**Kick-off: six-rotor crop spraying drone, 30 litres**

Spraying contractors want a drone that two people can run from a van, on fields too wet or steep for a tractor. We make components on our own lines and can tool up for this product. Repeated parts suit us well. Plan for 20,000 drones a year. Processes and suppliers are open.

**Work**
- Payload: 30 kg of liquid in a 30-litre tank.
- Spray rate: 7.2 L/min at 4 bar, in sections that shut off separately.
- It flies set rows by satellite, holds its height over the crop and senses obstacles.
- One battery must empty one full tank.

**Battery (given)**
- 51.8 V, 29 Ah, 10.1 kg. The body is 94 × 260 × 298 mm, with a 35 mm handle on top. Its rails and contacts can be agreed.
- It is swapped by hand, without tools.
- Draw in loaded hover: 10 kW.

**Size and mass**
- Ready to fly with battery and an empty tank: 36.5 kg.
- Open, rotors turning: within 3.0 m long, 3.2 m wide and 0.9 m high.
- Folded: within 1.3 × 1.0 × 1.0 m. One person folds it by hand, with no more than 60 N on any control.

**Strength and safety**
- Each rotor's support carries 275 N upward at the motor.
- The full tank stays put under 1 g of braking.
- The drone must know if an arm is not locked open.

**Environment and service**
- Pesticide, rain, dust and a daily hose-down.
- Pumps, nozzles and tank are changed in the field with hand tools.

## Design

**What six rotors have to lift**

The brief's masses add up to 66.5 kg at take-off, so each rotor carries 66.5 × 9.81 / 6 = 109 N in hover. I choose 38-inch propellers, 965 mm across, which I rate at 114 N and 5.7 N m at 2,300 rpm, and 181 N and 9.1 N m at 2,900 rpm. Six at full thrust give 1,086 N, 1.66 times the weight. At equal thrust, hover power goes roughly with the inverse of diameter, so 30-inch propellers would need about 27% more. The 10 kW limit rules them out.

The motor drives the propeller directly. It is rated at 6 N m with a peak of 10, and at 77 rpm per volt it runs to 3,990 rpm unloaded. At 114 N each draws about 33 A, so the six take 198 A, or 10.3 kW. The pack then lasts 29 / 198 h = 8.8 minutes, against 30 / 7.2 = 4.2 minutes to empty the tank.

**Why the hexagon is not regular**

One rotor stands at the nose, one at the tail and two on each side. A regular hexagon with about 1,010 mm between neighbours would put the end rotors 1,010 mm from the centre. I place them at 863 mm instead, because of how they fold. Their arms drop and hang from pivots 526 mm above the ground, with the motor 440 mm below. An arm 147 mm longer would strike the ground. Moving the pivots outward instead would take the folded length from 1.16 m to about 1.45 m, over the limit.

The corner rotors stand at about x = ±503 and y = ±946 mm. The closest discs, front and rear on one side, clear each other by about 40 mm. The corner rotors lean 3 degrees, which helps yaw. Three rotors turn each way.

**Tank through the frame, battery behind it**

A battery standing on the tank would reach over 1 m; laid flat there, it would cover the filler or the level gauge. A tank hung wholly under the frame would bring its floor down to about 130 mm, through the leg braces at 225 mm. So the tank drops through a rectangular frame. Its shoulder rests on the side beams, its floor is 316 mm up and its top 693 mm. The battery slides down behind it between two flared guides. A sprung plunger locks it, and floating contacts take up the guides' play.

The tank is blow-moulded HDPE with a 3 mm wall. Foam pads carry it, keepers under the beams enter grooves in its sides, and two stops hold it forward. At 1 g, 300 N of liquid and about 20 N of tank put 160 N on each stop's tip. Its screws then hold 160 × 40 / 35 = 183 N, which bends its foot at 183 × 9 / 112 = 15 MPa, against about 100 for moist nylon.

**Beams and arms**

Carbon composite would make the lightest frame. I use aluminium 6061-T6 because beams can be sawn from stock or extrusion and threads tapped straight into their walls, without inserts. This costs mass, as the check shows. The end beams are 40 × 60 mm boxes with 4 mm walls. The side beams are 30 × 60 mm extrusions with thin walls, and ribs where screws go in. Blanked plates above and cast leg brackets below tie the corners, with spring pins to square them.

The arm tubes are 50 mm with a 1.5 mm wall. At 275 N the corner tube is worst where it leaves its socket, 669 mm from the motor: 184 N m over a section modulus of 2,690 mm³ is 68 MPa. The rivet holes just inside treble that to about 210, against a yield of 276. Stiffness sets the diameter. At 181 N the tip bends about 4 mm; a 40 mm tube of the same wall would bend twice as far.

**Folds that thrust must not open**

A threaded collar would leave the clamping force to the operator's hand. I use an over-centre lever whose thrust screw, backed by disc springs, presses a steel roller on the arm's root with 1.1 kN.

The corner pivots lean so that the front arms fold down and the rear ones up over them. The price is that thrust tries to open the rear folds. With the pivot leaning 16 degrees, 275 N at 749 mm gives 275 × 0.749 × sin 16° = 57 N m. Over the 82 mm from the pivot to the line of the roller's force that is 0.69 kN. At the 181 N peak, with the rotor's lean and the motor's torque, it is (181 × 0.749 × sin 19° + 9) / 82 = 0.65 kN, so the preload holds. On the nose and tail arms the pivot lies under the tube, and thrust presses the joint shut. A Hall switch at each lever reports that it is closed, and a spring throws the lever open if it has not caught the roller.

Folded, the corner arms snap into storage clips. These hold an arm with only about 20 N at the motor, and a jolt in the van could free it to hit someone. So two webbing straps with cam buckles, 25 mm wide and 2 m long, come in the box; they aren't in the model yet. Before the drone is loaded, one is pulled tight round both front arms and one round both rear arms, between lance and motor and under the blades; the longer loop takes about 1.45 m. An arm could then swing out only by pulling the opposite one inward, and that one already rests against its fork. The straps come off before the arms unfold, and stay in the van.

All six arms share one cast root, one motor mount and one lever, 120,000 of each a year. That suits die casting in A380 with bored sockets and reamed pin holes. The four corner forks differ in hand and lean, so each has its own die.

**Blades**

The blades are glass-filled nylon and swing between two blanked clamp plates, so they straighten in flight, and those of the corner rotors lie along their arms when folded. At about 3 kN of pull, the 8 mm bolt shoulder sees 3,000 / (2 × 50 mm²) = 30 MPa in shear. A sintered bronze bush spreads the load in the plastic. The blade's eye is weaker: 3,000 / (22 × 6.2) = 22 MPa before the notch. Its life in hot, moist nylon isn't shown; creep and fatigue have to be worked out, then tested.

I expect a hot, moist blade to be free of flutter only to 3,600 rpm, and an unloaded motor would pass that. So the controllers limit the rotors to 3,000 rpm, above the 2,900 of full thrust and with 3,600 / 3,000 = 1.2 in hand.

**Spray, wires and weather**

One long boom would need folds of its own. Short lances under the arms fold with them and put the nozzles in the downwash. Each corner lance has two nozzles and each end lance four: sixteen at 0.45 L/min give 7.2 L/min. Eight valves make the sections. Two bought plunger pumps give 4 L/min each at 4 bar. The lances are glass-filled polypropylene, moulded over slides, and sit in rubber dampers.

The 8 mm hoses run outside in bands, with slack bowed out beside each fold. Power and signal leads to the motor pods run inside beams and tubes through grommets. Speed controllers sit under the motors and give their heat to the cast deck. The flight module floats on gel mounts at about 18 Hz, below the rotors' 38 Hz in hover. Boxes, pods and plugs have seals. Radars look around and up, satellite antennas stand at the rear corners, and cameras hang under the nose and tail arms.

**Building and servicing**

The frame goes together first, then arms, landing gear, battery bay and boards. Motors and controllers follow, their leads are pulled through, and the power box is closed. Next come tank and plumbing, then pods, lances and covers, and last the propellers and battery. In service a pump comes off its bracket with four screws, once the tail cover, its hoses and its lead are off. The tank lifts out once its hose, gauge plug and keepers are released.

**Check against the brief**

- Payload and tank: lift is met, with full thrust 1.54 times the weight at the mass estimated below; motor heating in a long hover is to be tested. Full thrust draws about 6 × 60 = 360 A through a socket rated at 250, so how long socket and pack bear it must be worked out. I estimate 30.8 litres, to be confirmed by filling.
- Spray: pump and nozzle ratings meet 7.2 L/min; pressure at the far nozzles is to be tested. Separate sections: met.
- One tank per battery: met, 8.8 minutes against 4.2, or about 8.4 at the mass estimated below.
- Hover power: missed, about 10.8 kW at that mass against 10. At the brief's mass I expect 10.3 × (109 / 114)^1.5 = 9.6 kW, so the cure lies in the mass, but the propellers' draw at that thrust must still be measured.
- Mass: missed. I estimate about 42 kg with wires and hoses, partly because of the aluminium. Hover then needs 118 N and about 5.9 N m a rotor, which leaves almost nothing under the motor's 6 N m rating. So 5.5 kg must come out before release: carbon composite would save only about 2 of the 5 kg in beams and tubes, and a mass list has yet to show which other parts give the rest.
- Open size: met, 2.68 × 2.86 × 0.80 m against 3.0 × 3.2 × 0.9.
- Folded size: met, 1.16 m long, about 0.85 m high and 0.97 m wide, against 1.3, 1.0 and 1.0. The nose and tail propellers set the width, as they stay straight across the frame.
- Folding force: to be tested; I expect 45 N at the lever.
- 275 N at each rotor: missed at the rear corner forks. I estimate first yield at 224 N, above the 181 N peak but short of the target. They need more metal, to bear 275 / 224 = 1.23 times as much before yield, and then a proof test. Which walls must thicken, and by how much, has to be worked out from the stresses in the casting. The other forks, the stubs, roots and mounts need the same sum.
- Tank under 1 g: the stops carry it by calculation; the keepers' horns, which hold the tank the other way, are to be tested.
- Lock sensing: met, one switch for each arm.
- Battery swap by hand: met, though one hand must hold the catch back while the other starts the 10 kg pack upward. Field service with hand tools: met.
- Navigation, height holding, obstacle sensing, rain, dust and hose-down: to be tested.
- Pesticide: open. Oily sprays can crack the PC-ABS covers and swell the EPDM seals, so both need soak tests, and other materials if they fail.
- 20,000 a year: the tooled processes suit it, but machine hours, die lives and assembly time are still to be reckoned.

One more weak spot remains: the end arms' nozzles pass only about 20 mm over the ground as they fold. On rough ground they would strike, so the legs must grow by about 50 mm; at 0.85 m open and 0.90 m folded, the drone stays within the brief.

The model that follows lacks four changes that must be made before its release: the saving of 5.5 kg, the stronger rear forks, the longer legs and the two straps.

design.py (build123d, millimetres) builds the pieces and their assembly, and ends with product, the parts list, where each made piece names the folder of its shop programs. Its other words: bodies: what moves as one, the first standing still; joins: how the copies of a body hold; joints: a tree, each at 0 in the pose drawn; stops: copies that meet at the end of a range; followers: pushed along until they touch; springs: their two ends; order: each copy with the way it comes from, and how far; show: about six seconds of the product at work; limbs: a latch, tab or flap that bends as part of its piece; carries: the load of its use; yearly: how many are made in a year; spec: the ratings, loads, sizes and flows of such a product; drives: what moves each axis; tools: tool points with their payload; balances: it walks, flies, swims or balances; harnesses: wires and cables with their ends, holds and runs, cut to length. Part 1 of 5:

FILE: design.py
"""Six-rotor crop spraying drone, 30 litres. The nose points to +x."""

import math
from collections import defaultdict
from functools import cache

from build123d import *


def sin(degrees):
    return math.sin(math.radians(degrees))


def cos(degrees):
    return math.cos(math.radians(degrees))


def tan(degrees):
    return math.tan(math.radians(degrees))


# ---------------------------------------------------------------- sizes
DRAFT, CORE_DRAFT = 1.2, 0.6
SIDES = (1, -1)
UP, DOWN, FORE, AFT, LEFT, RIGHT = (0, 0, 1), (0, 0, -1), (1, 0, 0), (-1, 0, 0), (0, 1, 0), (0, -1, 0)
PITCH = {3: 0.5, 4: 0.7, 5: 0.8, 6: 1, 8: 1.25, 12: 1.75}

# Centre frame
BEAM_Z, BEAM_H = 538, 60
BEAM_TOP, BEAM_BOTTOM = BEAM_Z + BEAM_H / 2, BEAM_Z - BEAM_H / 2
FRAME_Y = 200  # half the width
END_X, END_W, END_WALL, END_R = 265, 40, 4, 6
END_IN, END_OUT = END_X - END_W / 2, END_X + END_W / 2
SIDE_W, SIDE_WALL, SIDE_R = 30, 1.5, 3
SIDE_FLANGE, SIDE_RIBS, WALL_RIB, WALL_RIB_Z = 6, {1: 9, -1: 18}, (4.5, 7), 20  # ribs inside the side beam take its screws, so that none reaches the leads
SIDE_Y, SIDE_IN, SIDE_END = FRAME_Y - SIDE_W / 2, FRAME_Y - SIDE_W, END_IN - 0.3
PLATE_T = 2.5
SPIGOT_L, SPIGOT_FLANGE, SPIGOT_WEB = 46, 5, 2.8
SPIGOT_SCREWS = [(END_X + x - back, y) for x in (-6, 6) for back, y in ((5, 168), (0, 190))]
PLATE_SCREWS_X, STRAP_SCREWS = (212, 233), [(x, y) for x in (149, 165) for y in (-5, 5)]  # the lower joint is in tension in flight
FRAME_PIN_D, FRAME_PIN_L, END_PIN, SIDE_PIN_X = 5, 8, (262.5, 179), {1: 222.5, -1: 157}  # pins above and below square each corner and take its 2.6 kN of shear
FRAME_PINS = {k: [END_PIN, (x, SIDE_Y)] for k, x in SIDE_PIN_X.items()}
SPIGOT_GAP = 0.25  # the bond line, which takes up the extrusion's and the casting's tolerances
WINDOW_D, WINDOW_Y, LEAD_HOLE_Y, TRUNK_HOLE_X, TRUNK_LANE = 22, SIDE_Y, 112, 190, (SIDE_IN + 8, BEAM_Z + 8)  # cable ways
COVER_SCREW = (260, 60)
CLIP_HOLE_X, CLIP_AXIS = 12, 5.2  # 8 mm P-clip: from the hose to the screw, and to the foot
BEAM_CLIPS_X, NOSE_CLIP = (-10, 110), (186, 546)

# Arms
TUBE_D, TUBE_WALL, SOCKET_D, SLEEVE_R = 50, 1.5, 50.2, 27.6
CORNER_ANGLE, CORNER_NECK, CORNER_REACH, ROTOR_CANT = 72, 34, 749, 3
MIDDLE_RISE, MIDDLE_NECK, MIDDLE_REACH = 9, 158, 440
HINGE_ROLL = {1: -11, -1: 16}  # the front arms fold downward, the rear ones upward over them
CORNER_FOLD, MIDDLE_FOLD = {1: 104, -1: 108}, 99
BLADE_TRAIL, BLADE_STOW = {1: 133, -1: 105}, 170  # the blades' bearing from the arm's line, during and after the fold
GROMMET_HOLE, GROMMET_BORE = 20, 11
STOW_X, STOW_TILT, STOW_FOOT, STOW_STRUT, STOW_WEB = -117, 15, (3.6, 65, 62), (2.8, 14), 2.4  # a storage clip on each side beam takes both folded arms
STOW_JAWS = {1: (26, 6), -1: (44, 0.8)}  # width and crown
STOW_BORE, STOW_WRAP, STOW_WALL, STOW_DEPTH = TUBE_D + 0.3, 126, 4.5, 40  # the jaws open 4.7 at 1% of strain, and hold about 20 N at the pod
STOW_SCREWS = [(x - z * tan(STOW_TILT), z) for x in (-28, 28) for z in (-WALL_RIB_Z, WALL_RIB_Z)]

# Fold hinge: x along the tube, y toward the pivot, z along the pivot
PIVOT_Y, PIVOT_D, PIVOT_L, BUSH_D, ROOT_BOSS_D = 37, 10, 70, 12, 21
FORK_R, FORK_EDGE, FORK_MOUTH, FORK_BACK = 33, 54, 42, -24
FORK_BROW, FORK_BROW_W, FORK_BROW_Y = 2.4, 22, 28  # a band on each cheek takes the root's thrust at the mouth
SEAT_R, SEAT_BACK = 28.7, -17  # the radius is that at the mouth
ROOT_TAIL, ROOT_SEAT, ROOT_END, ROOT_RIVET, COLLAR_R = -10, 12, 80, 66, 31.4
HEEL_R, HEEL_ANGLE, HEEL_SEAT_R, HEEL_SEAT_Z = 21, 22, 12.5, 14  # the heel ends the fold on a block at each cheek
LATCH_X, LATCH_Y, LATCH_LUG_W, LATCH_LUG_R = 32, -42, 16, 6
LATCH_NOSE, LATCH_SPAN, LEVER_W, LEVER_OPEN, EAR_GAP = 26, 63, 24, 61.5, 7
THRUST_L, THRUST_HEAD, BARREL_D, BARREL_FLAT = 45, (12, 3), 12, 5
DISC, DISC_PAIRS = (12.5, 6.2, 0.7, 0.3), 6  # DIN 2093 A 12.5: outside, bore, thickness, cone
THRUST_SET = 1.1  # the shut lever squeezes the discs so far: 1.1 kN, against 0.66 kN in flight
DISCS_H = DISC_PAIRS * (2 * DISC[2] + DISC[3]) - THRUST_SET
DISCS_X = LATCH_SPAN - BARREL_FLAT - 1.6 - DISCS_H
THRUST_GUIDE = DISCS_X - THRUST_SET - 9
CAM_D, CAM_L, CAM_EAR, ROLLER_D, ROLLER_W = 5, 14, 5.3, 12, 6.6
OVER_CENTRE = 3  # the screw's head stands on the roller 8.5 degrees past dead centre; 45 N at the grip opens it
CAM_X, CAM_Y = LATCH_X + LATCH_NOSE - ROLLER_D / 2, LATCH_Y - OVER_CENTRE
COIL_WIRE, COIL_R, COIL_PITCH, COIL_TURNS, COIL_PRELOAD = 0.9, 3.9, 1, 4, 30  # a spring throws an unlatched lever wide open
COIL_LEGS = [(12.8, 17.5), (11.4, 26)]  # under the lever's roof, on the fork: length, splay
LOCK_SIZE, LOCK_Z, LOCK_SCREWS_X, MAGNET_AT = (43, 10, 8), 18, (27, 37.5), (28, 3.8)  # the Hall switch sees the lever's magnet only in the last 5 degrees
STUB_SCREWS = [(y, z) for y in (-13, 13) for z in (-17, 17)]
BELLY_SCREWS_X = (312, 352)
STUB_BAND_X, STUB_BAND, STUB_EYE, STUB_BAND_SCREW_Y = -34, (8, 2.5), (19, 40), 5
STUB_DIMPLES = [(-88, 0), (-82, 32)]  # along the stub, and round from its crest

# Motor pod: the origin is where the tube's axis meets the motor's
POD_R, POD_TOP, POD_BOTTOM, POD_WALL = 59.5, 33, -44, 2
SKIRT_R, MOUNT_FLAT, DECK_Z, DECK_T = 56.5, 55.8, 28, 3
MOUNT_SEAT, MOUNT_END, MOUNT_RIVET = -59, -119, -98
MOTOR_SCREW_R, BOARD_SCREW_R, ESC_Z, ESC_R, ESC_FLAT = 31, 44, 18, 49, 38
POD_SCREWS, POD_SCREW_Z, POD_RIB_H, POD_RIB_R = (0, 115, 245), 7, 11, 44.5
BOARD_T = 1.6
PAD_D, PAD_T, PAD_GAP = 44, 1.25, 1  # thermal pad
AERIAL_AT, POD_VENT_D = (-26, 30), 6.5
PHASE_X, PHASE_SLOT, PHASE_EXIT = 45, (30, 10), (22, 7)
SEAL_R, SEAL_W, SEAL_SQUEEZE, SEAL_LEAD_Z, SEAL_LEAD_PITCH = 53.8, 4, 0.4, -32, 4.2
SENSOR_D, LEAD_D, RADAR_LEAD_D, PUMP_LEAD_D, TRUNK_D = 2.4, 3, 3.8, 4.4, 5.6

# Propeller, 38 x 20 inches: 114 N at 2,300 rpm and 5.7 N m in a loaded hover, 181 N at 2,900 rpm and 9.1 N m
MOTOR_H, HUB_SCREW_R, HUB_THREAD, PILOT_D = 44, 14, 12.5, 10
BLADE_PIVOT, BLADE_BOLT_D, SHANK_W, SHANK_T, WASHER_T = 40, 8, 40, 6.2, 2
BLADE_BUSH_D, BLADE_BUSH_L = 18, 6
BLADE_CLAMP_T, BLADE_BOLT_L, SPACER_D = 4, 16, 36
SPACER_H = SHANK_T + 2 * WASHER_T
BLADE_SWING = 180 - math.degrees(math.asin((SPACER_D + SHANK_W) / 2 / BLADE_PIVOT))
BLADE_ROWS = [  # from the pivot, chord, leading edge ahead of the axis, thickness, edge land, twist, rise
    (22, 38, 19, 5.9, 5, 0, 0),
    (48, 41, 19, 6.1, 3.8, 5, 0.3),
    (80, 58, 24, 6.5, 1.8, 17, 2),
    (120, 74, 29, 6.8, 1, 21, 3),
    (175, 74, 29, 6.8, 1, 19.5, 5),
    (240, 65, 25, 6.6, 1, 16, 7),
    (310, 54, 20, 6, 1, 13, 9),
    (375, 43, 15, 4.8, 1, 11, 11),
    (418, 34, 10, 3.4, 1, 10, 12.5),
    (442.5, 20, 1, 2, 1, 9.5, 13),
]

# Landing gear
LEG_D, LEG_WALL, LEG_BEND, LEG_SOCKET = 28, 1.5, 60, 44
LEG_TOP, LEG_APEX = Vector(201, SIDE_Y, 496), Vector(403, 265, 19)
LEG_WAY = (LEG_APEX - LEG_TOP).normalized()
LOOP_NORMAL = LEG_WAY.cross(Vector(1, 0, 0)).normalized() * -1
LEG_BOLT = 26  # below the leg's end
SLEEVE_X, SLEEVE_L = 235, 84
BRACE_D, BRACE_WALL, BRACE_Z = 18, 1.5, 225
BRACE_DOWN = (BRACE_Z - LEG_TOP.Z) / LEG_WAY.Z
BRACE_NODE = LEG_TOP + LEG_WAY * BRACE_DOWN
BRACE_WAY = Vector(BRACE_NODE.X, BRACE_NODE.Y).normalized()
BRACE_ANGLE = LEG_WAY.get_angle(BRACE_WAY)
BRACE_START, BRACE_L = 30, 338
HUB_R, HUB_BOLT_R, RADAR_SCREW_R = 54, 47, 28
CLAMP_WALL, CLAMP_GAP = 3, 0.3  # each half stops short of the middle, so that the screws squeeze
HUB_H = BRACE_D / 2 + CLAMP_WALL + 1
RADAR_D, RADAR_H = 74, 104

# Tank: the origin is the middle of its bottom. A facet is (azimuth, elevation, a point on it)
TANK_AT, TANK_WALL = Vector(33, 0, 316), 3
SHOULDER_Z, CREASE_Z, TANK_TOP, SHOULDER_R = 257, 315, 377, 34
SHOULDER_FRONT, SHOULDER_BACK, SHOULDER_SIDE = 131, -170, 228
SUMP_FRONT, SUMP_BACK, SUMP_SIDE, SUMP_R = 114, -104, 164, 26
TANK_SUMP = [(0, -89, (0, 0, 0)), (180, -89, (0, 0, 0)), (0, 90, (0, 0, CREASE_Z)), (0, -0.3, (SUMP_FRONT, 0, 0)), (180, -0.3, (SUMP_BACK, 0, 0)), (89, -0.6, (0, SUMP_SIDE, 0)), (91, -0.6, (0, SUMP_SIDE, 0))]
GROOVE_Y, GROOVE_Z, GROOVE_H = 154, 187, 26  # a keeper under each side beam enters this groove
SCOOP_X, SCOOP_R = -138, 110  # room for the battery's plug in the shoulder
KEEPER_T, KEEPER_SCREW_X = 4, -66
TANK_SHOULDER = [
    *(facet for a in (0, 180) for facet in ((a, -89.4, (0, 0, SHOULDER_Z)), (a, 88.5, (0, 0, TANK_TOP)))),
    *((a, lean, (0, SHOULDER_SIDE, CREASE_Z)) for a in (89, 91) for lean in (-9, 32)),
    (0, -2, (SHOULDER_FRONT, 0, 335)),
    (180, -4, (SHOULDER_BACK, 0, 335)),
    (52, 0, (78, SHOULDER_SIDE, 0)),
    (122, 0, (-120, SHOULDER_SIDE, 0)),
]
NECK_AT, NECK_TILT, NECK_D, NECK_L = Vector(0, 94, 341), 22, 112, 91
CAP_H, CAP_WALL, CAP_BORE = 24, 3, NECK_D + 1.7
GASKET_D, GASKET_BORE, GASKET_T, GASKET_SQUEEZE = NECK_D + 2.4, NECK_D - 14, 6, 2  # soft closed-cell sponge
BAYONET_D, BAYONET_Z, BAYONET_TURN = 6, -11, 20  # the neck's two lugs, from the cap's sealing face
GAUGE_Y, GAUGE_SEAT_D, GAUGE_Z = -115, 56, TANK_TOP + 14
OUTLET_X = 60  # the outlet lies clear of the mould's pinch-off
COUPLING_AT, COUPLING_D, COUPLING_L, COUPLING_RING = Vector(161, -138, 451), 18, 106, 8  # the level gauge's plug and socket, at the sump's front corner
HOLDER_SCREW_X, HOLDER_T, HOLDER_H, HOLDER_WALL, HOLDER_GRIP = 131.5, 3, 16, 2, 0.3
OUTLET_THREAD, OUTLET_PITCH, OUTLET_BOSS_H = 27, 2, 14
PORT_D, PORT_STEM_D, PORT_FLANGE, PORT_DEPTH, PORT_SQUEEZE = 24, 19, 2, 7, 0.6  # the gauge's top-hat grommet
TANK_PAD, TANK_PAD_T = (200, 20), 6
TANK_STOP_X, TANK_STOP_H, TANK_STOP_SCREWS = 149.5, 52, [(-9, -WALL_RIB_Z), (-9, WALL_RIB_Z)]

# Battery and power box
BATTERY_X, BATTERY_T, BATTERY_W, BATTERY_Z, BATTERY_H = -191, 94, 260, 323, 298
HANDLE_H, HANDLE_W, HANDLE_BAR, HANDLE_SPAN = 35, 20, 10, (190, 150)  # the span at its feet and at its top
GUIDE_SCREWS = [(x, z) for x in (-24, 24) for z in (-WALL_RIB_Z, WALL_RIB_Z)]
GUIDE_TOP, GUIDE_FLOOR, GUIDE_REACH, GUIDE_FLARE, RAIL_W, RAIL_ROUND = 72, 20, 30, (6, 11), 15, 1.5
CATCH_Z, CATCH_M, CATCH_PIN, CATCH_STROKE = 50, 12, 6, 6  # an index plunger in the left guide locks the battery's rail
BOX_X, BOX_W, BOX_FLOOR, BOX_RIM, BOX_WALL = -110, 56, 490, 515, 2.5
LID_W, LID_LAP, BOX_SEAL_T, BOX_SEAL_GAP, BOX_DRAINS_Y = 62.4, 6, 2, 1.4, (-155, 0, 155)
PDB_Z, PDB_SIZE, PDB_T = 498, (48, 250), 2
PDB_SCREWS = [(x, y) for x in (-18, 18) for y in (-119, -40, 40, 119)]
BLADE_SOCKET_X, BLADE_SOCKET = -17, (14, 66)  # from the box's middle
POLE_Y, POLE, POLE_FLOAT, DATA_Y, DATA_PINS_X = 14, (3, 18), 1.5, -30, (-3.5, 0, 3.5)  # the contacts float by more than the guides' play
SOCKET_SEAL_W, SOCKET_SEAL_T = 5, 5
LID_T, LID_SCREW_X, BOX_SCREWS_X = 2.2, -19, (-16, 16)
SLOT_X, SLOT_D = (-14.2, 14.2), 25

# Electronic modules
CASE_SIZE, CASE_H, CASE_EAR, CAP_TOP = (128, 50), 7, 72, 10
CASE_FEET = [(s * CASE_EAR, y) for s in SIDES for y in (-10, 10)]
CASE_GASKET_T, CASE_GAP, CAP_WINDOW, BOOT_H, BOOT_ROOF = 2, 1.6, (101, 13), 20, 3
GEL_D, GEL_H = 12, 10  # the flight module floats at 18 Hz, under the rotors' 38 to 97
MODULE_BOARD = (120, 42)
MODULE_SCREWS = [(x, y) for x in (-55, 55) for y in (-16, 16)]
PLUG_ROW = 14
FLIGHT_SOCKETS = {"J5": -45.5, "J1": -26.7, "J2": -4.9, "J6": 6.9, "J4": 16.2, "J3": 26.2, "J8": 35.7, "J7": 45.5}
SPRAY_SOCKETS = {"J5": -45.5, "J2": -33, "J4": -19, "J6": -7, "J1": 12, "J3": 33, "J7": 45.5}
FLIGHT_LEADS = {"J1": TRUNK_D, "J2": PUMP_LEAD_D, "J3": RADAR_LEAD_D, "J4": LEAD_D, "J8": LEAD_D}  # the others are lock sensors' leads
SPRAY_LEADS = {"J1": TRUNK_D, "J2": PUMP_LEAD_D, "J3": PUMP_LEAD_D, "J4": LEAD_D}

# Power distribution and speed controllers
VOLTS, HOVER_AMPS = 51.8, 33
ARM_SOCKETS = {(1, 0): (1, -1, 15), (1, 1): (2, 1, 15), (-1, 1): (3, 1, 0), (-1, 0): (4, 1, -15), (-1, -1): (5, -1, -15), (1, -1): (6, -1, 0)}  # number, side, lane
POWER_SOCKET_Y, SIGNAL_SOCKET_Y, TRUNK_SOCKET_Y, XT90_PITCH, DATA_HOLE = 90, 65, 114, 10.9, 1
BLADE_SLOT, BLADE_PINS = (1.8, 20.8), [(pole, x, y) for pole, y in ((1, POLE_Y), (2, -POLE_Y)) for x in (-2.9, 2.9)]
SUPPLY_TERMINALS = {"J1": (3, -30), "J2": (3, 30)}
PHASE_TERMINALS = {"J3": (31.5, -15), "J4": (31.5, 0), "J5": (31.5, 15)}
ESC_SOCKETS = {"J6": (-9, -42), "J7": (-41, -14), "J8": (-41, 14), "J9": (-43.5, 0)}

# Covers
COVER_WALL, COVER_RIM = 2, 577
CANOPY = [(180, 14, (187, 0, 577)), (180, 58, (205, 0, 626)), (0, 88, (220, 0, 634)), (90, 12, (0, 197, 577)), (90, 66, (0, 190, 596)), (38, 9, (305, 197, 577)), (52, 52, (340, 128, 606)), (0, 8, (422, 0, 577)), (0, -90, (0, 0, 520))]
CANOPY_RIM = [(170, COVER_RIM), (312, COVER_RIM), (385, 543), (405, 543), (440, 562)]
CANOPY_WELL = (END_X, 98)
CHIN = [(180, 0, (250, 0, 0)), (0, -90, (0, 0, 484)), (0, -55, (350, 0, 484)), (90, -16, (0, 160, 570)), (38, -12, (312, 178, 570)), (0, -18, (404, 0, 540)), (0, 90, (0, 0, 600))]
TAIL_COVER = [(0, 4, (-242, 0, 577)), (0, 90, (0, 0, 632)), (90, 10, (0, 198, 577)), (90, 76, (0, 190, 606)), (163, 10, (-336, 198, 577)), (180, 10, (-364, 0, 577)), (180, 66, (-358, 0, 612)), (0, -90, (0, 0, 550))]
UP_RADAR_X, UP_RADAR_D = 236, 46
RTK_Y, RTK_D, RTK_H, RTK_HOLE, RTK_PIP = 122, 44, 50, 12, 8
RTK_SCREWS = [(x, y) for x in (-12, 12) for y in (-24, 24)]

# Spray system: 7.2 L/min at 4 bar. Unions, valves and nozzles have their sold, short threads, and go in hand-tight on O-rings
HOSE_D, SUCTION_D = 8, 12
RING_CORD, RING_GROOVE = 1.5, (1.9, 1.15)  # each O-ring lies in a groove under its fitting's shoulder
PUMP_AT, PUMP_D = Vector(324, 128, 519), 60
PUMP_SCREWS = [(x, y) for x in (-14, 14) for y in (-22, 22)]
TRAY_Z, TRAY_H, TRAY_SCREWS_Y, TRAY_SCREW_Z = 553, 12, (-14, 14), 545
TRAY_EYES = [(-14, 57), (0, 57)]
MANIFOLD_AT, MANIFOLD_D, MANIFOLD_END, MANIFOLD_LEG, MANIFOLD_DROP = Vector(295, 0, 582), 16, 58, 45, 50
MANIFOLD_PORT, MANIFOLD_INLET, MANIFOLD_BORE, MANIFOLD_SCREW = 13, 22, 8.4, (276, 33)
LANCE_BACK, LANCE_DROP, LANCE_TOP, STEM_D = 195, 258, 30, 24
END_LANCE_DROP, END_LANCE_TOP, END_BAR_X, END_LANCE_X = 212, 46, 29, -14  # the nozzles pass 20 mm over the ground as the arm folds
BAR_D, BAR_HALF, VALVE_X, VALVE_SEAT, VALVE_H, NOZZLE_RAKE = 17, 116, 28, 18, 58, 10
DAMPER_D, DAMPER_L, LANCE_BOLT = 30, 32, 20  # the bolt lies so far below the stem's top
BAND_W, BAND_EYE_R, BAND_EYE_ANGLE = 10, 32.5, {1: 68, 2: 102}  # from the slit, with one eye or two
CORNER_BANDS, MIDDLE_BANDS = (180, 300, 450), (155, 256)
CORNER_HOSE_ANGLE = 62  # from under the tube toward the latch, clear of the storage clip's jaws

# Cameras, under the middle arms: the origin lies on the tube's axis
CAMERA_X, CAMERA_L, CAMERA_W, CAMERA_TOP, CAMERA_BOTTOM, LENS_Z = 294, 52, 48, -20, -46, -37
CAMERA_SCREW_Y, CAMERA_EAR_T, SADDLE_W, SADDLE_WALL, SADDLE_LEAN = 35, 4, 14, 2.5, 4


# ---------------------------------------------------------------- features
def at(origin, z=UP, x=None):
    """A place whose z axis, and x axis if given, point as named."""
    return Location(Plane(origin=origin, z_dir=z, x_dir=x))


def point(place, *xyz):
    return (place * Pos(*xyz)).position


def way(place, *xyz):
    return (point(place, *xyz) - place.position).normalized()


def outline(points, radius=0, plane=Plane.XY):
    """A polygon with rounded corners."""
    turn = sum(a[0] * b[1] - a[1] * b[0] for a, b in zip(points, points[1:] + points[:1]))
    with BuildSketch(plane) as sketch:
        Polygon(*(points if turn > 0 else points[::-1]), align=None)
        if radius:
            fillet(sketch.vertices(), radius)
    return sketch.sketch


def oblong(length, width, x=0, y=0):
    return [(x + sx * length / 2, y + sy * width / 2) for sx, sy in ((-1, -1), (1, -1), (1, 1), (-1, 1))]


def turned(profile, place=Location(), mode=Mode.ADD):
    """Revolves (radius, height) points about the z axis of a place."""
    revolve(place * outline(profile, plane=Plane.XZ), Axis(place.position, way(place, *UP)), mode=mode)


def boss(place, d, height, draft=DRAFT, mode=Mode.ADD):
    """A round boss or cored hole that narrows along z."""
    turned([(0, 0), (d / 2, 0), (d / 2 - abs(height) * tan(draft), height), (0, height)], place, mode)


def drafted(sketch, half, draft=DRAFT, mode=Mode.ADD):
    """Extrudes to both sides of the parting, with draft."""
    upper = extrude(sketch, half, taper=draft, mode=Mode.PRIVATE)
    add(upper + upper.mirror(Plane.XY), mode=mode)


def inside_corners(piece):
    """The edges at which two of its walls meet in a sharp inside corner."""
    sides = defaultdict(list)
    for face in piece.faces():
        for edge in face.edges():
            sides[edge].append((face.normal_at(edge @ 0.5), edge % 0.5))
    return ShapeList(edge for edge, pair in sides.items() if pair[0][0].cross(pair[-1][0]).dot(pair[0][1]) < -sin(20))


def gate_pad(x, y, z, size):
    """A square land on a drafted wall, where the gate is cut off flush."""
    extrude(outline(oblong(*size[:2], x, y), plane=Plane.XY.offset(z)), size[2])


def hole(start, along, d, depth, **more):
    return {"at": tuple(start), "along": tuple(along), "d": d, "depth": depth, **more}


def tapped(start, along, m, depth, pitch=None, thread=None):
    """A tapped hole; without a thread length it runs through a wall of that depth."""
    p = pitch or PITCH[m]
    return hole(start, along, round(m - p, 2), depth if thread else depth + 4 * p + 0.3 * m, tap=m, pitch=p, tap_depth=thread or depth + 2 * p)


def reamed(start, along, d, depth):
    return hole(start, along, round(d - 0.2, 1), depth, ream=d)


def drill(holes):
    for h in holes:
        place, d = at(h["at"], h["along"]), h.get("ream", h["d"])
        boss(place, d, h["depth"], 0, Mode.SUBTRACT)
        if "tap" in h:
            boss(place, h["tap"], h["tap_depth"], 0, Mode.SUBTRACT)


def carried(place, holes):
    """The same holes, seen from another origin."""
    return [{**h, "at": tuple(point(place, *h["at"])), "along": tuple(way(place, *h["along"]))} for h in holes]


def faceted(facets, radius, inset=0):
    """A convex body trimmed by flat facets on the left and right alike, with rounded edges; inset gives the room behind a wall."""
    with BuildPart() as core:
        Box(2000, 2000, 2000)
        for azimuth, elevation, (x, y, z) in facets:
            nx, ny, nz = cos(azimuth) * cos(elevation), sin(azimuth) * cos(elevation), sin(elevation)
            for sy in SIDES if abs(ny) > 1e-6 else (1,):
                normal = Vector(nx, sy * ny, nz)
                split(bisect_by=Plane(Vector(x, sy * y, z) - normal * radius, z_dir=normal), keep=Keep.BOTTOM)
        offset(amount=radius - inset, kind=Kind.ARC)
    return core.part


# ---------------------------------------------------------------- axes
def corner_arm(sx, sy):
    """x along the tube and z up, abreast of the pivot."""
    out = Vector(sx * cos(CORNER_ANGLE), sy * sin(CORNER_ANGLE))
    return at(Vector(sx * END_X, sy * FRAME_Y, BEAM_Z) + out * CORNER_NECK, UP, out)


def corner_hinge(sx, sy):
    return corner_arm(sx, sy) * Rot(X=HINGE_ROLL[sx] if sx == sy else 180 - HINGE_ROLL[sx])


def end(sx):
    """The front end of the frame, or the rear, which is the same turned round."""
    return Rot(Z=0 if sx > 0 else 180)


def middle_arm(sx):
    return end(sx) * Pos(END_OUT, 0, BEAM_Z) * Rot(Y=-MIDDLE_RISE) * Pos(MIDDLE_NECK, 0, 0)


def middle_hinge(sx):
    return middle_arm(sx) * Rot(X=-90)


# ---------------------------------------------------------------- centre frame
def end_beam_holes():
    top, face = BEAM_H / 2, END_W / 2
    holes = [hole((face, 0, 0), (-1, 0, 0), WINDOW_D, 12)]
    for y, z in STUB_SCREWS:
        holes += [hole((face, y, z), (-1, 0, 0), 6.6, 6), hole((-face, y, z), (1, 0, 0), 12, 8)]  # the key reaches the screw through the inner wall
    for y, across in CASE_FEET:
        holes += [tapped((-face, y, across), (1, 0, 0), 4, END_WALL), tapped((across, y, -top), UP, 4, END_WALL)]
    for s in SIDES:
        holes += [hole((x - END_X, s * y, k * top), (0, 0, -k), 4.5, 6) for x, y in SPIGOT_SCREWS for k in SIDES]
        holes += [tapped((x, s * (RTK_Y + y), top), DOWN, 4, END_WALL) for x, y in RTK_SCREWS] + [hole((0, s * RTK_Y, top), DOWN, RTK_HOLE, 8)]
        holes += [tapped((x - END_X, s * y, top), DOWN, 4, END_WALL) for x, y in (COVER_SCREW, MANIFOLD_SCREW)]
        holes += [tapped((face, s * (PUMP_AT.Y + y), TRAY_SCREW_Z - BEAM_Z), (-1, 0, 0), 4, END_WALL) for y in TRAY_SCREWS_Y]
        holes += [hole((END_PIN[0] - END_X, s * END_PIN[1], k * top), (0, 0, -k), FRAME_PIN_D, 6) for k in SIDES]
        holes += [tapped((face, s * (NOSE_CLIP[0] - CLIP_HOLE_X), NOSE_CLIP[1] - BEAM_Z), (-1, 0, 0), 4, END_WALL)]
        holes += [hole((-face, s * WINDOW_Y, 0), (1, 0, 0), WINDOW_D, 12), hole((-face, s * LEAD_HOLE_Y, 0), (1, 0, 0), WINDOW_D, 11)]
        holes += [hole((0, s * LEAD_HOLE_Y, -top), UP, WINDOW_D, 11)]
    return holes


def make_end_beam():
    with BuildPart() as beam:
        with BuildSketch(Plane.XZ):
            RectangleRounded(END_W, BEAM_H, END_R)
            RectangleRounded(END_W - 2 * END_WALL, BEAM_H - 2 * END_WALL, END_R - END_WALL, mode=Mode.SUBTRACT)
        extrude(amount=FRAME_Y, both=True)
        drill(end_beam_holes())
    return beam.part


def side_beam_holes(sy):
    top, inner, out = BEAM_H / 2, -sy * SIDE_W / 2, (0, sy, 0)
    above = [*(s * x for x in PLATE_SCREWS_X for s in SIDES), BOX_X + LID_SCREW_X]
    below = [(s * x, y) for x, y in STRAP_SCREWS for s in SIDES] + [(x, 0) for x in (*BEAM_CLIPS_X, KEEPER_SCREW_X, *(BOX_X + x for x in BOX_SCREWS_X))]
    below += [(HOLDER_SCREW_X, 0)] * (sy < 0)
    inside = [(BATTERY_X + x, z) for x, z in GUIDE_SCREWS] + [(TANK_STOP_X + x, z) for x, z in TANK_STOP_SCREWS]
    holes = [tapped((x, 0, top), DOWN, 4, SIDE_FLANGE) for x in above] + [tapped((x, y, -top), UP, 4, SIDE_FLANGE) for x, y in below]
    holes += [tapped((x, inner, z), out, 4, WALL_RIB[0]) for x, z in inside] + [tapped((STOW_X + x, -inner, z), (0, -sy, 0), 4, WALL_RIB[0]) for x, z in STOW_SCREWS]
    holes += [hole((s * x, 0, k * top), (0, 0, -k), FRAME_PIN_D, SIDE_FLANGE + 3) for k, x in SIDE_PIN_X.items() for s in SIDES]
    holes += [hole((STOW_X, -inner, 0), (0, -sy, 0), 5, 4)]  # clears the gate on the storage clip's foot
    return holes + [hole((x, inner, 0), out, SLOT_D, 11) for x in (*(BOX_X + x for x in SLOT_X), TRUNK_HOLE_X)]


def side_beam_duct():
    """The inside of the side beam's extrusion, as (y, z) points."""
    y, z, crest = SIDE_W / 2 - SIDE_WALL, BEAM_H / 2 - SIDE_WALL, SIDE_W / 2 - WALL_RIB[0]
    low, high = WALL_RIB_Z - WALL_RIB[1] / 2, WALL_RIB_Z + WALL_RIB[1] / 2
    quarter = lambda k: [(a, k * b) for a, b in ((y, low), (crest, low), (crest, high), (y, high), (y, z), (SIDE_RIBS[k] / 2, z), (SIDE_RIBS[k] / 2, BEAM_H / 2 - SIDE_FLANGE))]
    half = quarter(-1)[::-1] + quarter(1)
    return half + [(-a, b) for a, b in half[::-1]]


def make_side_beam(sy):
    with BuildPart() as beam:
        with BuildSketch(Plane.YZ):
            RectangleRounded(SIDE_W, BEAM_H, SIDE_R)
            add(outline(side_beam_duct(), 1), mode=Mode.SUBTRACT)
        extrude(amount=SIDE_END, both=True)
        drill(side_beam_holes(sy))
    return beam.part


CORNER_PLATE = [(-62, 0), (18, 0), (18, -110), (-20, -110), (-20, -62), (-50, -29), (-62, -29)]  # from the end beam's end
CORNER_PLATE_HOLES = [
    *((x - END_X, y - FRAME_Y, 4.5) for x, y in SPIGOT_SCREWS + [(x, SIDE_Y) for x in PLATE_SCREWS_X]),
    *((x, RTK_Y + y - FRAME_Y, 4.5) for x, y in RTK_SCREWS),
    (0, RTK_Y - FRAME_Y, RTK_HOLE),
    *((x - END_X, y - FRAME_Y, FRAME_PIN_D) for x, y in FRAME_PINS[1]),
]


def blanked(points, radius, holes, thickness, windows=()):
    """A flat stamping with round holes (x, y, d)."""
    with BuildPart() as plate:
        with BuildSketch():
            add(outline(points, radius))
            for x, y, d in holes:
                with Locations((x, y)):
                    Circle(d / 2, mode=Mode.SUBTRACT)
            for window in windows:
                add(outline(window, 0.8), mode=Mode.SUBTRACT)
        extrude(amount=thickness)
    return plate.part


def make_corner_plate():
    return blanked(CORNER_PLATE, 4, CORNER_PLATE_HOLES, PLATE_T)


# ---------------------------------------------------------------- fold hinges
def fork_section(plane, r=FORK_R, edge=FORK_EDGE):
    """Round on the latch's side, flat cheeks toward the pivot."""
    with BuildSketch(plane) as section:
        with BuildLine():
            ThreePointArc((0, r), (-r, 0), (0, -r))
            FilletPolyline((0, -r), (edge - r * tan(DRAFT), -r), (edge, 0), radius=2.5)
            FilletPolyline((edge, 0), (edge - r * tan(DRAFT), r), (0, r), radius=2.5)
        make_face()
    return section.sketch


def seat_section(x, edge, grow=0):
    """The seat that the arm root closes into; it tapers, so that the root wedges home."""
    r = SEAT_R + grow - (FORK_MOUTH - x) * tan(CORE_DRAFT)
    with BuildSketch(Plane.YZ.offset(x)) as section:
        with BuildLine():
            ThreePointArc((0, r), (-r, 0), (0, -r))
            Polyline((0, -r), (edge, -r), (edge, r), (0, r))
        make_face()
    return section.sketch


def heel_point(r, behind=0, fold=0):
    """A point so far from the pivot along the heel's face, and so far behind it."""
    a = HEEL_ANGLE + fold
    return r * cos(a) + behind * sin(a), PIVOT_Y + r * sin(a) - behind * cos(a)


def heel_seats(fold):
    sunk, edge = HEEL_SEAT_Z * tan(DRAFT), FORK_EDGE - 2.7
    face = [heel_point(r, sunk, fold) for r in (HEEL_SEAT_R, (edge - PIVOT_Y) / sin(HEEL_ANGLE + fold))]
    for s in SIDES:
        with BuildPart(mode=Mode.PRIVATE) as block:
            extrude(outline([*face, (SEAT_BACK - 1, edge + 0.2), (SEAT_BACK - 1, PIVOT_Y - 6)], plane=Plane.XY.offset(s * HEEL_SEAT_Z)), s * (SEAT_R - HEEL_SEAT_Z), taper=-DRAFT)
            split(bisect_by=Plane((SEAT_BACK - 2, 0, s * HEEL_SEAT_Z), z_dir=(-tan(3), 0, s)))
        yield block.part


def ear_slot(x, floor, grow=0):
    """The gap between two ears, from x outward: for the latch's spring on the fork, for its roller on the root."""
    with BuildPart() as slot:
        extrude(outline(oblong(30 + 2 * grow, EAR_GAP + 2 * grow, floor - 15), plane=Plane.YZ.offset(x - grow)), 40, taper=-DRAFT)
    return slot.part


SPRING_SLOT, ROLLER_SLOT = (LATCH_X - COIL_R - 1.3, -FORK_R), (CAM_X - ROLLER_D / 2 - 0.4, -30.8)
LOCK_PLACE = Pos(LOCK_SCREWS_X[0], -FORK_R) * Rot(X=-DRAFT) * at((0, 0, LOCK_Z), RIGHT, FORE)


def fork_features(fold):
    """What all six forks share: trimmed cheeks, pivot pads, the latch's lug and the seat."""
    drafted(outline([(-200, -60), (FORK_MOUTH, -60), (FORK_MOUTH, 30), (0, 66), (-200, 66)]), 50, mode=Mode.INTERSECT)
    for s in SIDES:
        boss(at((0, PIVOT_Y, s * 30), (0, 0, s)), 22, PIVOT_L / 2 - 30, 8)
    top = LATCH_Y - LATCH_LUG_R
    with BuildSketch() as ears:
        with BuildLine():
            Polyline((LATCH_X, top), (LATCH_X - 9, top), (LATCH_X - 9, -29), (LATCH_X + LATCH_LUG_R, -29), (LATCH_X + LATCH_LUG_R, LATCH_Y))
            CenterArc((LATCH_X, LATCH_Y), LATCH_LUG_R, 0, -90)
        make_face()
    drafted(ears.sketch, LATCH_LUG_W / 2 - 0.5)
    drafted(outline([(LATCH_X - 8, top), (LATCH_X - 20, top), (LATCH_X - 30, -29), (LATCH_X - 8, -29)]), 2.5)
    for x in LOCK_SCREWS_X:
        extrude(outline(oblong(6.5, 18, x, 9 - FORK_R)), LOCK_Z + 3.5, taper=DRAFT)
    for s in SIDES:
        boss(at((LATCH_X, LATCH_Y, 0), (0, 0, s)), 2 * LATCH_LUG_R - 0.2, LATCH_LUG_W / 2)
        boss(at((LATCH_X, LATCH_Y, 0), (0, 0, s)), 4, LATCH_LUG_W / 2, -2, Mode.SUBTRACT)
    add(ear_slot(*SPRING_SLOT), mode=Mode.SUBTRACT)
    loft([seat_section(SEAT_BACK, 70), seat_section(FORK_MOUTH + 2, 70)], ruled=True, mode=Mode.SUBTRACT)
    add(list(heel_seats(fold)))


FORK_HOLES = [
    reamed((0, PIVOT_Y, PIVOT_L / 2), DOWN, PIVOT_D, PIVOT_L + 5),
    reamed((LATCH_X, LATCH_Y, LATCH_LUG_W / 2), DOWN, 4.97, LATCH_LUG_W + 3),  # ISO 2338 pin, pressed
    *carried(LOCK_PLACE, [tapped((x - LOCK_SCREWS_X[0], 0, 0), DOWN, 3, 12) for x in LOCK_SCREWS_X]),
]


def spigot_place(sx, sy):
    """The end beam's mouth in the fork's coordinates: z into the beam, x forward."""
    return corner_hinge(sx, sy).inverse() * at((sx * END_X, sy * FRAME_Y, BEAM_Z), (0, -sy, 0), (1, 0, 0))


def corner_fork_holes(sx, sy):
    top = BEAM_H / 2 - END_WALL
    holes = [tapped((sx * x, sy * y, BEAM_Z + k * top), (0, 0, -k), 4, SPIGOT_FLANGE + 1) for x, y in SPIGOT_SCREWS for k in SIDES]
    return FORK_HOLES + [hole((SEAT_BACK, 0, 0), (-1, 0, 0), GROMMET_HOLE, 12)] + carried(corner_hinge(sx, sy).inverse(), holes)


SPIGOT = [size - 2 * (END_WALL + SPIGOT_GAP) for size in (END_W, BEAM_H)]


def along_arm(mouth, size, r, start, stop, draft, shift=0):
    """A section of the beam's mouth, drawn out in the arm's direction between two depths."""
    ahead = way(mouth.inverse(), 1, 0, 0)
    sections = []
    for depth in (start, stop):
        with BuildSketch(Plane(mouth * Pos(shift + depth * ahead.X / ahead.Z, 0, depth))) as cut:
            less = depth * tan(draft) / ahead.Z**2
            RectangleRounded(size[0] - 2 * less, size[1] - 2 * less, r - less)
        sections.append(cut.sketch)
    with BuildPart() as prism:
        loft(sections, ruled=True)
    return prism.part


def neck_room(sx, sy, grow=0):
    """The spigot is a channel, open toward the side beam."""
    mouth, (wide, high) = spigot_place(sx, sy), (SPIGOT[0] + 2 * (grow - SPIGOT_WEB), SPIGOT[1] + 2 * (grow - SPIGOT_FLANGE))
    with BuildPart() as room:
        add(along_arm(mouth, (wide, high), 4, -30, 3, -CORE_DRAFT))
        add(along_arm(mouth, (wide + 20.4, high + 0.4), 4, 2, SPIGOT_L + 1, -CORE_DRAFT, -sx * 10))
        split(bisect_by=Plane.YZ.offset(FORK_BACK + 1 + grow), keep=Keep.BOTTOM)
    return room.part


def fork_neck(sx, sy):
    """The spigot that is bonded into the end beam, and its shoulder."""
    mouth = spigot_place(sx, sy)
    with BuildPart() as neck:
        add(along_arm(mouth, SPIGOT, 5.5, 0, SPIGOT_L, CORE_DRAFT))
        with BuildSketch(Plane(mouth)):
            RectangleRounded(SPIGOT[0] + 0.04, SPIGOT[1] + 0.04, END_R - END_WALL)
        extrude(amount=SPIGOT_L, mode=Mode.INTERSECT)
        add(along_arm(mouth, (END_W - 2, BEAM_H - 2), 9, -30, 0, CORE_DRAFT))
        split(bisect_by=Plane.YZ.offset(FORK_BACK), keep=Keep.BOTTOM)
    return neck.part


HEEL_POCKETS = [at((FORK_BACK, PIVOT_Y + 8, s * 24), FORE) for s in SIDES]  # the heel's blocks are cored from behind


def fork_brows():
    with BuildPart() as brows:
        extrude(fork_section(Plane.YZ, FORK_R + FORK_BROW), FORK_MOUTH + 2, dir=(1, 0, 0))
        drafted(outline(oblong(2 * FORK_BROW_W, 2 * FORK_BROW_Y, FORK_MOUTH), 6), 50, 2, Mode.INTERSECT)
    return brows.part


def make_corner_fork(sx, sy, machined=True):
    with BuildPart() as fork:
        extrude(fork_section(Plane.YZ.offset(FORK_BACK)), FORK_MOUTH - FORK_BACK + 2, dir=(1, 0, 0))
        for s in SIDES:  # raised panel on each cheek
            extrude(outline([(-18, 2), (37, 2), (37, 27), (11, 49), (-18, 49)], 6, Plane.XY.offset(s * (FORK_R - 1))), 2, dir=(0, 0, s))
        add(fork_brows())
        fork_features(CORNER_FOLD[sx])
        for pocket in HEEL_POCKETS:
            boss(pocket, 7, 8, 4, Mode.SUBTRACT)
        add(fork_neck(sx, sy))
        add(neck_room(sx, sy), mode=Mode.SUBTRACT)
        drill(corner_fork_holes(sx, sy) if machined else [])
    return fork.part


STUB_FOOT = middle_hinge(1).inverse() * at((END_OUT, 0, BEAM_Z), (1, 0, 0), DOWN)
STUB_FLOOR = 7
STUB_KNEE = (FORK_EDGE * cos(MIDDLE_RISE) - BEAM_H / 2) / sin(MIDDLE_RISE) - MIDDLE_NECK  # the belly runs level up to here


def stub_radius(x):
    return FORK_R - (FORK_R - BEAM_H / 2) * (STUB_KNEE - x) / (STUB_KNEE + MIDDLE_NECK)


STUB_BAND_SCREWS = [at((x, STUB_BAND_SCREW_Y, s * stub_radius(x)), (0, 0, s)) for s in SIDES for x in [STUB_BAND_X - STUB_BAND[0] / 2]]
STUB_BAND_PAD = 4.5
STUB_BAND_HOLES = [hole(point(p, 0, 0, STUB_BAND_PAD), way(p, *DOWN), 3.4, STUB_BAND_PAD + 2) for p in STUB_BAND_SCREWS]
STUB_HOLES = FORK_HOLES + [tapped(p.position, way(p, *DOWN), 3, 5) for p in STUB_BAND_SCREWS]
STUB_HOLES += [hole((x, -stub_radius(x) * cos(a), stub_radius(x) * sin(a)), (0, cos(a), -sin(a)), 4, 1.5) for x, a in STUB_DIMPLES]
STUB_HOLES += carried(
    middle_hinge(1).inverse(),
    [
        *(tapped((END_OUT, y, BEAM_Z + z), (1, 0, 0), 6, STUB_FLOOR) for y, z in STUB_SCREWS),
        hole((END_OUT, 0, BEAM_Z), (1, 0, 0), GROMMET_HOLE, 15),
        *(tapped((x, 0, BEAM_BOTTOM), UP, 4, 5) for x in BELLY_SCREWS_X),
    ],
)


def stub_sections(grow=0):
    foot = fork_section(Plane(STUB_FOOT), BEAM_H / 2 + grow, BEAM_H / 2 + grow)
    return [foot, *(fork_section(Plane.YZ.offset(x), FORK_R + grow, FORK_EDGE + grow) for x in (STUB_KNEE, FORK_MOUTH + 2))]


def stub_room(grow=0):
    with BuildPart() as room:
        start = -MIDDLE_NECK - 5
        edge = lambda x: FORK_EDGE - 3.6 + grow + (x - STUB_KNEE) * tan(MIDDLE_RISE)
        loft([seat_section(start, edge(start), grow + 0.1), seat_section(-40, edge(-40), grow), seat_section(0, edge(-40) + 1, grow - 0.2)], ruled=True)
        split(bisect_by=Plane(STUB_FOOT).offset(STUB_FLOOR - grow), keep=Keep.TOP)
    return room.part


def make_middle_stub(machined=True):
    with BuildPart() as stub:
        loft(stub_sections(), ruled=True)
        for s in SIDES:  # spoked boss round the pivot
            hub, high = at((0, PIVOT_Y - 6, s * (FORK_R - 1)), (0, 0, s), FORE), 2.6
            turned([(16.4, 0), (19.1, 0), (19.1 - high * tan(3), high), (16.4 + high * tan(3), high)], hub)
            for a in range(0, 180, 45):
                extrude(outline(oblong(35, 2.7), plane=Plane(hub * Rot(Z=a))), high, taper=3)
        fork_features(MIDDLE_FOLD)
        add(stub_room(), mode=Mode.SUBTRACT)
        drill(STUB_HOLES if machined else [])
    return stub.part


def make_stub_band(machined=True):
    """It wedges onto the stub's taper, and carries a hose on each side."""
    wide, thick = STUB_BAND
    with BuildPart() as band:
        loft(stub_sections(thick), ruled=True)
        extrude(outline(oblong(200, 200), plane=Plane.YZ.offset(STUB_BAND_X)), -wide, mode=Mode.INTERSECT)
        for s, screw in zip(SIDES, STUB_BAND_SCREWS):
            pad = oblong(8, STUB_BAND_PAD, STUB_BAND_SCREW_Y, screw.position.Z + s * STUB_BAND_PAD / 2)
            extrude(outline(pad, plane=Plane.YZ.offset(STUB_BAND_X)), -wide, taper=CORE_DRAFT)
            eye = at((STUB_BAND_X, STUB_EYE[0], s * STUB_EYE[1]), AFT)
            boss(eye, HOSE_D + 5.5, wide)
            boss(eye, HOSE_D, wide, -CORE_DRAFT, Mode.SUBTRACT)
        loft(stub_sections(), ruled=True, mode=Mode.SUBTRACT)
        drill(STUB_BAND_HOLES if machined else [])
    return band.part


ROOT_BOSS = SEAT_R - FORK_MOUTH * tan(CORE_DRAFT) - 1.15  # half its length: a bush's flange and end play lie beyond
ROOT_HOLES = [
    reamed((0, PIVOT_Y, ROOT_BOSS), DOWN, BUSH_D, 60),
    reamed((CAM_X, CAM_Y, CAM_L / 2), DOWN, CAM_D - 0.03, CAM_L + 3),  # ISO 8734 pin, pressed
    *(hole((ROOT_RIVET, 0, s * SEAT_R), (0, 0, -s), 4.1, 7) for s in SIDES),
]


def tube_socket(place, depth, machined):
    """The bore that a 50 mm tube is bonded into, from its mouth along z: cored with draft, then bored with a lead-in."""
    r = SOCKET_D / 2
    if machined:
        turned([(0, -1), (r + 1.6, -1), (r, 0.6), (r, depth), (0, depth)], place, Mode.SUBTRACT)
    else:
        boss(place * Pos(Z=-1), SOCKET_D - 0.8, depth + 1, CORE_DRAFT, Mode.SUBTRACT)


def make_arm_root(machined=True):
    along, r = at((0, 0, 0), (1, 0, 0)), lambda x: SEAT_R - 0.08 - (FORK_MOUTH - x) * tan(CORE_DRAFT)
    with BuildPart() as root:
        collar = [(r(FORK_MOUTH), FORK_MOUTH), (COLLAR_R, FORK_MOUTH), (COLLAR_R, FORK_MOUTH + 5), (SLEEVE_R, FORK_MOUTH + 13)]
        turned([(0, ROOT_TAIL), (26.6, ROOT_TAIL), (r(2), 2), *collar, (SLEEVE_R, ROOT_END - 1), (27, ROOT_END), (0, ROOT_END)], along)
        for s in SIDES:
            boss(at((0, PIVOT_Y, 0), (0, 0, s)), ROOT_BOSS_D, ROOT_BOSS)
            drafted(outline([(s * 2.8, 8), (s * 7.8, 8), (s * 7.8, PIVOT_Y), (s * 2.8, PIVOT_Y)]), 24)
        gate_pad(0, PIVOT_Y + ROOT_BOSS_D / 2 - 1, -2.5, (5, 2.1, 5))
        drafted(outline([heel_point(*p) for p in ((9, 0), (HEEL_R, 0), (HEEL_R, 38), (HEEL_R - 5, 38), (HEEL_R - 5, 5.5), (8, 5.5))]), 24)
        drafted(outline([(6, 24), (38, 24), (38, 29), heel_point(HEEL_R - 1, 2), (6, PIVOT_Y)]), 2)
        with BuildSketch() as lug:
            with BuildLine():
                ear = CenterArc((CAM_X, CAM_Y), CAM_EAR, 0, -90)
                Polyline(ear @ 1, (CAM_X - 3, CAM_Y - CAM_EAR), (FORK_MOUTH + 1, CAM_Y - 1), (FORK_MOUTH + 1, -25.5), (CAM_X + 14, -25.5), (CAM_X + CAM_EAR, -35), ear @ 0)
            make_face()
        drafted(lug.sketch, CAM_L / 2)
        add(ear_slot(*ROLLER_SLOT), mode=Mode.SUBTRACT)
        turned([(0, ROOT_TAIL - 1), (24.3, ROOT_TAIL - 1), (24.05, ROOT_SEAT - 4), (23.2, ROOT_SEAT - 2), (23.1, ROOT_SEAT + 1), (0, ROOT_SEAT + 1)], along, Mode.SUBTRACT)
        tube_socket(at((ROOT_END, 0, 0), (-1, 0, 0)), ROOT_END - ROOT_SEAT, machined)
        for s in SIDES:
            boss(at((0, PIVOT_Y, s * (ROOT_BOSS + 1)), (0, 0, -s)), BUSH_D - 0.5, ROOT_BOSS + 1, CORE_DRAFT, Mode.SUBTRACT)
        drill(ROOT_HOLES if machined else [])
    return root.part


LEVER_HOLES = [
    reamed((0, 0, LEVER_W / 2), DOWN, 5.05, LEVER_W + 3),
    reamed((LATCH_SPAN, 0, LEVER_W / 2), DOWN, BARREL_D - 0.02, LEVER_W + 5),
    hole((THRUST_GUIDE + 2.5, 0, 0), AFT, 6.2, 8),  # guides the thrust screw, which keeps the barrel from turning or sliding
    hole((*MAGNET_AT, LEVER_W / 2), DOWN, 5.05, 7),
]
LEVER_GAP = LATCH_LUG_W / 2 + 0.2

def lever_channel(grow=0):
    with BuildPart() as channel:
        roof = [(-12, -30), (3 + grow, -30), (3.3 + grow, -6.5 - grow), (26, -11 - grow), (48, -7 - grow), (76, -7 - grow), (90, -16.5 - grow), (110, -16.5 - grow)]
        extrude(outline(roof + [(110, 60), (-12, 60)]), 15, both=True)
        half = lambda y: LEVER_GAP + grow + (y + LATCH_LUG_R) * tan(CORE_DRAFT)
        extrude(outline([(y, s * half(y)) for y, s in ((-31, 1), (61, 1), (61, -1), (-31, -1))], plane=Plane.YZ), 120, both=True, mode=Mode.INTERSECT)
        wall = [(THRUST_GUIDE + s * (half_width - grow), y) for s, half_width, y in ((-1, 2.2, -14), (1, 2.2, -14), (1, 1.8, 6 - grow), (-1, 1.8, 6 - grow))]
        extrude(outline(wall), 15, both=True, mode=Mode.SUBTRACT)
        rib = outline(oblong(DISCS_X - THRUST_GUIDE - 1.5 - 2 * grow, 4.4 - 2 * grow, (DISCS_X + THRUST_GUIDE - 1.5) / 2), plane=Plane.XZ.offset(5.15 + grow))
        extrude(rib, 8, taper=-2, mode=Mode.SUBTRACT)  # keeps the locknut from turning while a key sets the screw
    return channel.part


def make_latch_lever(machined=True):
    cheek = LEVER_GAP + 0.25
    foot = -LATCH_Y - math.sqrt((TUBE_D / 2) ** 2 - cheek**2) + cheek * tan(DRAFT)  # it stands on the tube when shut
    back = [(-6, 4), (-6, -4), (2, -9.5), (26, -14.5), (48, -10.5), (74, -10.5), (88, -20), (101, -20)]
    belly = [(103, -13), (99, -12), (96, -14.5), (90, -14), (81, -6), (79, 9), (72, foot), (57, foot), (52, 8), (22, 8), (-2, 6)]
    with BuildPart() as lever:
        drafted(outline(back + belly), LEVER_W / 2)
        add(lever_channel(), mode=Mode.SUBTRACT)
        drill(LEVER_HOLES if machined else [])
    return lever.part


BARREL_BORE, BARREL_SEAT = 6.2, 14


def make_latch_barrel():
    """The thrust screw slides through it, and the discs' washer bears on its flat."""
    with BuildPart() as barrel:
        Cylinder(BARREL_D / 2, LEVER_W)
        chamfer(barrel.edges().sort_by(Axis.Z)[0], 0.5)
        extrude(outline(oblong(BARREL_D, BARREL_SEAT), plane=Plane.YZ.offset(-BARREL_FLAT)), -BARREL_D, mode=Mode.SUBTRACT)
        Cylinder(BARREL_BORE / 2, 2 * BARREL_D, rotation=(0, 90, 0), mode=Mode.SUBTRACT)
    return barrel.part


ROLLER_BORE = CAM_D + 0.1


def make_cam_roller():
    # Runs greased on the cam pin
    r = ROLLER_D / 2
    with BuildPart() as roller:
        turned([(ROLLER_BORE / 2, 0), (r, 0), (r, ROLLER_W - 0.3), (r - 0.3, ROLLER_W), (ROLLER_BORE / 2, ROLLER_W)])
    return roller.part


COIL_WRAP = 360 * COIL_TURNS + 180 - COIL_LEGS[0][1] - COIL_LEGS[1][1]


def coil_point(turn, beyond=0):
    """A point of the spring's wire, so many degrees from the lever's leg and so far on along the tangent."""
    a = -90 - COIL_LEGS[0][1] - turn
    return Vector(COIL_R * cos(a), COIL_R * sin(a), COIL_PITCH * (COIL_WRAP / 2 - turn) / 360) + Vector(sin(a), -cos(a)) * beyond


COIL_TIPS = [coil_point(0, -COIL_LEGS[0][0]), coil_point(COIL_WRAP, COIL_LEGS[1][0])]


def make_latch_spring():
    with BuildPart() as spring:
        with BuildLine() as wire:
            Line(COIL_TIPS[0], coil_point(0))
            add(Pos(Z=coil_point(0).Z) * Rot(Z=-90 - COIL_LEGS[0][1]) * Rot(X=180) * Edge.make_helix(COIL_PITCH, COIL_PITCH * COIL_WRAP / 360, COIL_R))
            Line(coil_point(COIL_WRAP), COIL_TIPS[1])
        with BuildSketch(Plane(COIL_TIPS[0], z_dir=coil_point(0) - COIL_TIPS[0])):
            Circle(COIL_WIRE / 2)
        sweep(path=wire.wire())
    return spring.part


def stow_place(sy):
    """On a side beam's outer face: x outward, z along the folded rear arm."""
    return at((STOW_X, sy * FRAME_Y, BEAM_Z), (sy * cos(STOW_TILT), 0, sy * sin(STOW_TILT)), (0, sy, 0))


def stow_seat(sx):
    """Where a folded arm crosses the storage clip; x is the way that it leaves."""
    spots = []
    for fold in (CORNER_FOLD[sx], CORNER_FOLD[sx] - 3):
        tube = stow_place(1).inverse() * corner_hinge(sx, 1) * Pos(Y=PIVOT_Y) * Rot(Z=fold) * Pos(Y=-PIVOT_Y)
        spots.append(tube.position - way(tube, *FORE) * (tube.position.Z / way(tube, *FORE).Z))
    return at(spots[0], UP, spots[1] - spots[0])


STOW_HOLES = [h for sy in SIDES for h in carried(stow_place(sy).inverse(), [hole((STOW_X + x, sy * FRAME_Y, BEAM_Z + z), (0, sy, 0), 4.5, 6) for x, z in STOW_SCREWS])]  # one clip fits either side


def make_storage_clip(machined=True):
    """Two pairs of sprung jaws on struts; their flared lips lead the tubes in"""
    r, out, back, (thick, high, wide) = STOW_BORE / 2, STOW_BORE / 2 + STOW_WALL, -STOW_DEPTH - STOW_WALL, STOW_FOOT
    lip = Vector(-r * cos(STOW_WRAP), r * sin(STOW_WRAP))
    flare = [lip + Vector(x, y) for x, y in ((-1, 0), (1, 0), (11, 6), (9.3, 9), (0, 4))]
    with BuildPart() as clip:
        drafted(outline(oblong(thick, high, thick / 2), 0.5), wide / 2, CORE_DRAFT)
        for sx, (width, crown) in STOW_JAWS.items():
            seat = stow_seat(sx)
            roots = [Vector(thick - 1, sx * y) for y in (4 - high / 2, -2.5)]
            tips = [point(seat, back + 2, sx * y, 0) for y in (-21, 21)]
            for root, tip in zip(roots, tips):
                with BuildSketch() as strut:
                    SlotCenterPoint((root + tip) / 2, tip, STOW_STRUT[0])
                drafted(strut.sketch, STOW_STRUT[1] / 2)
            extrude(outline([(p.X, p.Y) for p in roots + tips[::-1]]), STOW_WEB / 2, both=True)
            with BuildSketch(Plane(seat)) as jaws:
                Circle(out)
                add(outline([(0, 0), (3 * lip.X, 3 * lip.Y), (3 * lip.X, -3 * lip.Y)]), mode=Mode.SUBTRACT)
                add(outline(oblong(-back, 2 * out, back / 2)))
                fillet(jaws.vertices().group_by(Axis.X)[0], STOW_WALL + 2)
                for s in SIDES:
                    add(outline([(p.X, s * p.Y) for p in flare], 1))
            drafted(jaws.sketch, width / 2, CORE_DRAFT)
            with BuildSketch(Plane(seat)) as throat:
                Circle(r)
                add(outline(oblong(STOW_DEPTH, STOW_BORE, -STOW_DEPTH / 2)))
                fillet(throat.vertices().group_by(Axis.X)[0], 2)
            drafted(throat.sketch, width / 2 + 1, -crown, Mode.SUBTRACT)
        drill(STOW_HOLES if machined else [])
    return clip.part


def make_cable_grommet():
    # Grips an arm's leads at the fork and at the pod; its lip lies behind the wall
    bore, r = GROMMET_BORE / 2, GROMMET_HOLE / 2
    with BuildPart() as grommet:
        turned([(bore + 2, 2), (r + 2, 2), (r + 2, 0), (r + 0.25, 0), (r + 0.25, -STUB_FLOOR), (r + 0.8, -STUB_FLOOR), (r - 0.3, -STUB_FLOOR - 2), (bore + 3, -STUB_FLOOR - 2), (bore + 2, -4.5), (bore, -2.5), (bore, -0.5)])
    return grommet.part


# ---------------------------------------------------------------- arms and pods
def tube_length(reach):
    return reach + MOUNT_SEAT - ROOT_SEAT


def arm_tube_holes(reach, roll):
    """Rivet holes: the pod's pair lies level, the root's pair is turned by roll."""
    rows = ((ROOT_RIVET - ROOT_SEAT, roll), (reach + MOUNT_RIVET - ROOT_SEAT, 0))
    return [hole((x, s * cos(a) * TUBE_D / 2, s * sin(a) * TUBE_D / 2), (0, -s * cos(a), -s * sin(a)), 4.1, 5) for x, a in rows for s in SIDES]


def make_arm_tube(reach, roll):
    with BuildPart() as tube:
        with BuildSketch(Plane.YZ):
            Circle(TUBE_D / 2)
            Circle(TUBE_D / 2 - TUBE_WALL, mode=Mode.SUBTRACT)
        extrude(amount=tube_length(reach))
        drill(arm_tube_holes(reach, roll))
    return tube.part


def around(r, count=4, start=45):
    return [(r * cos(start + 360 * k / count), r * sin(start + 360 * k / count)) for k in range(count)]
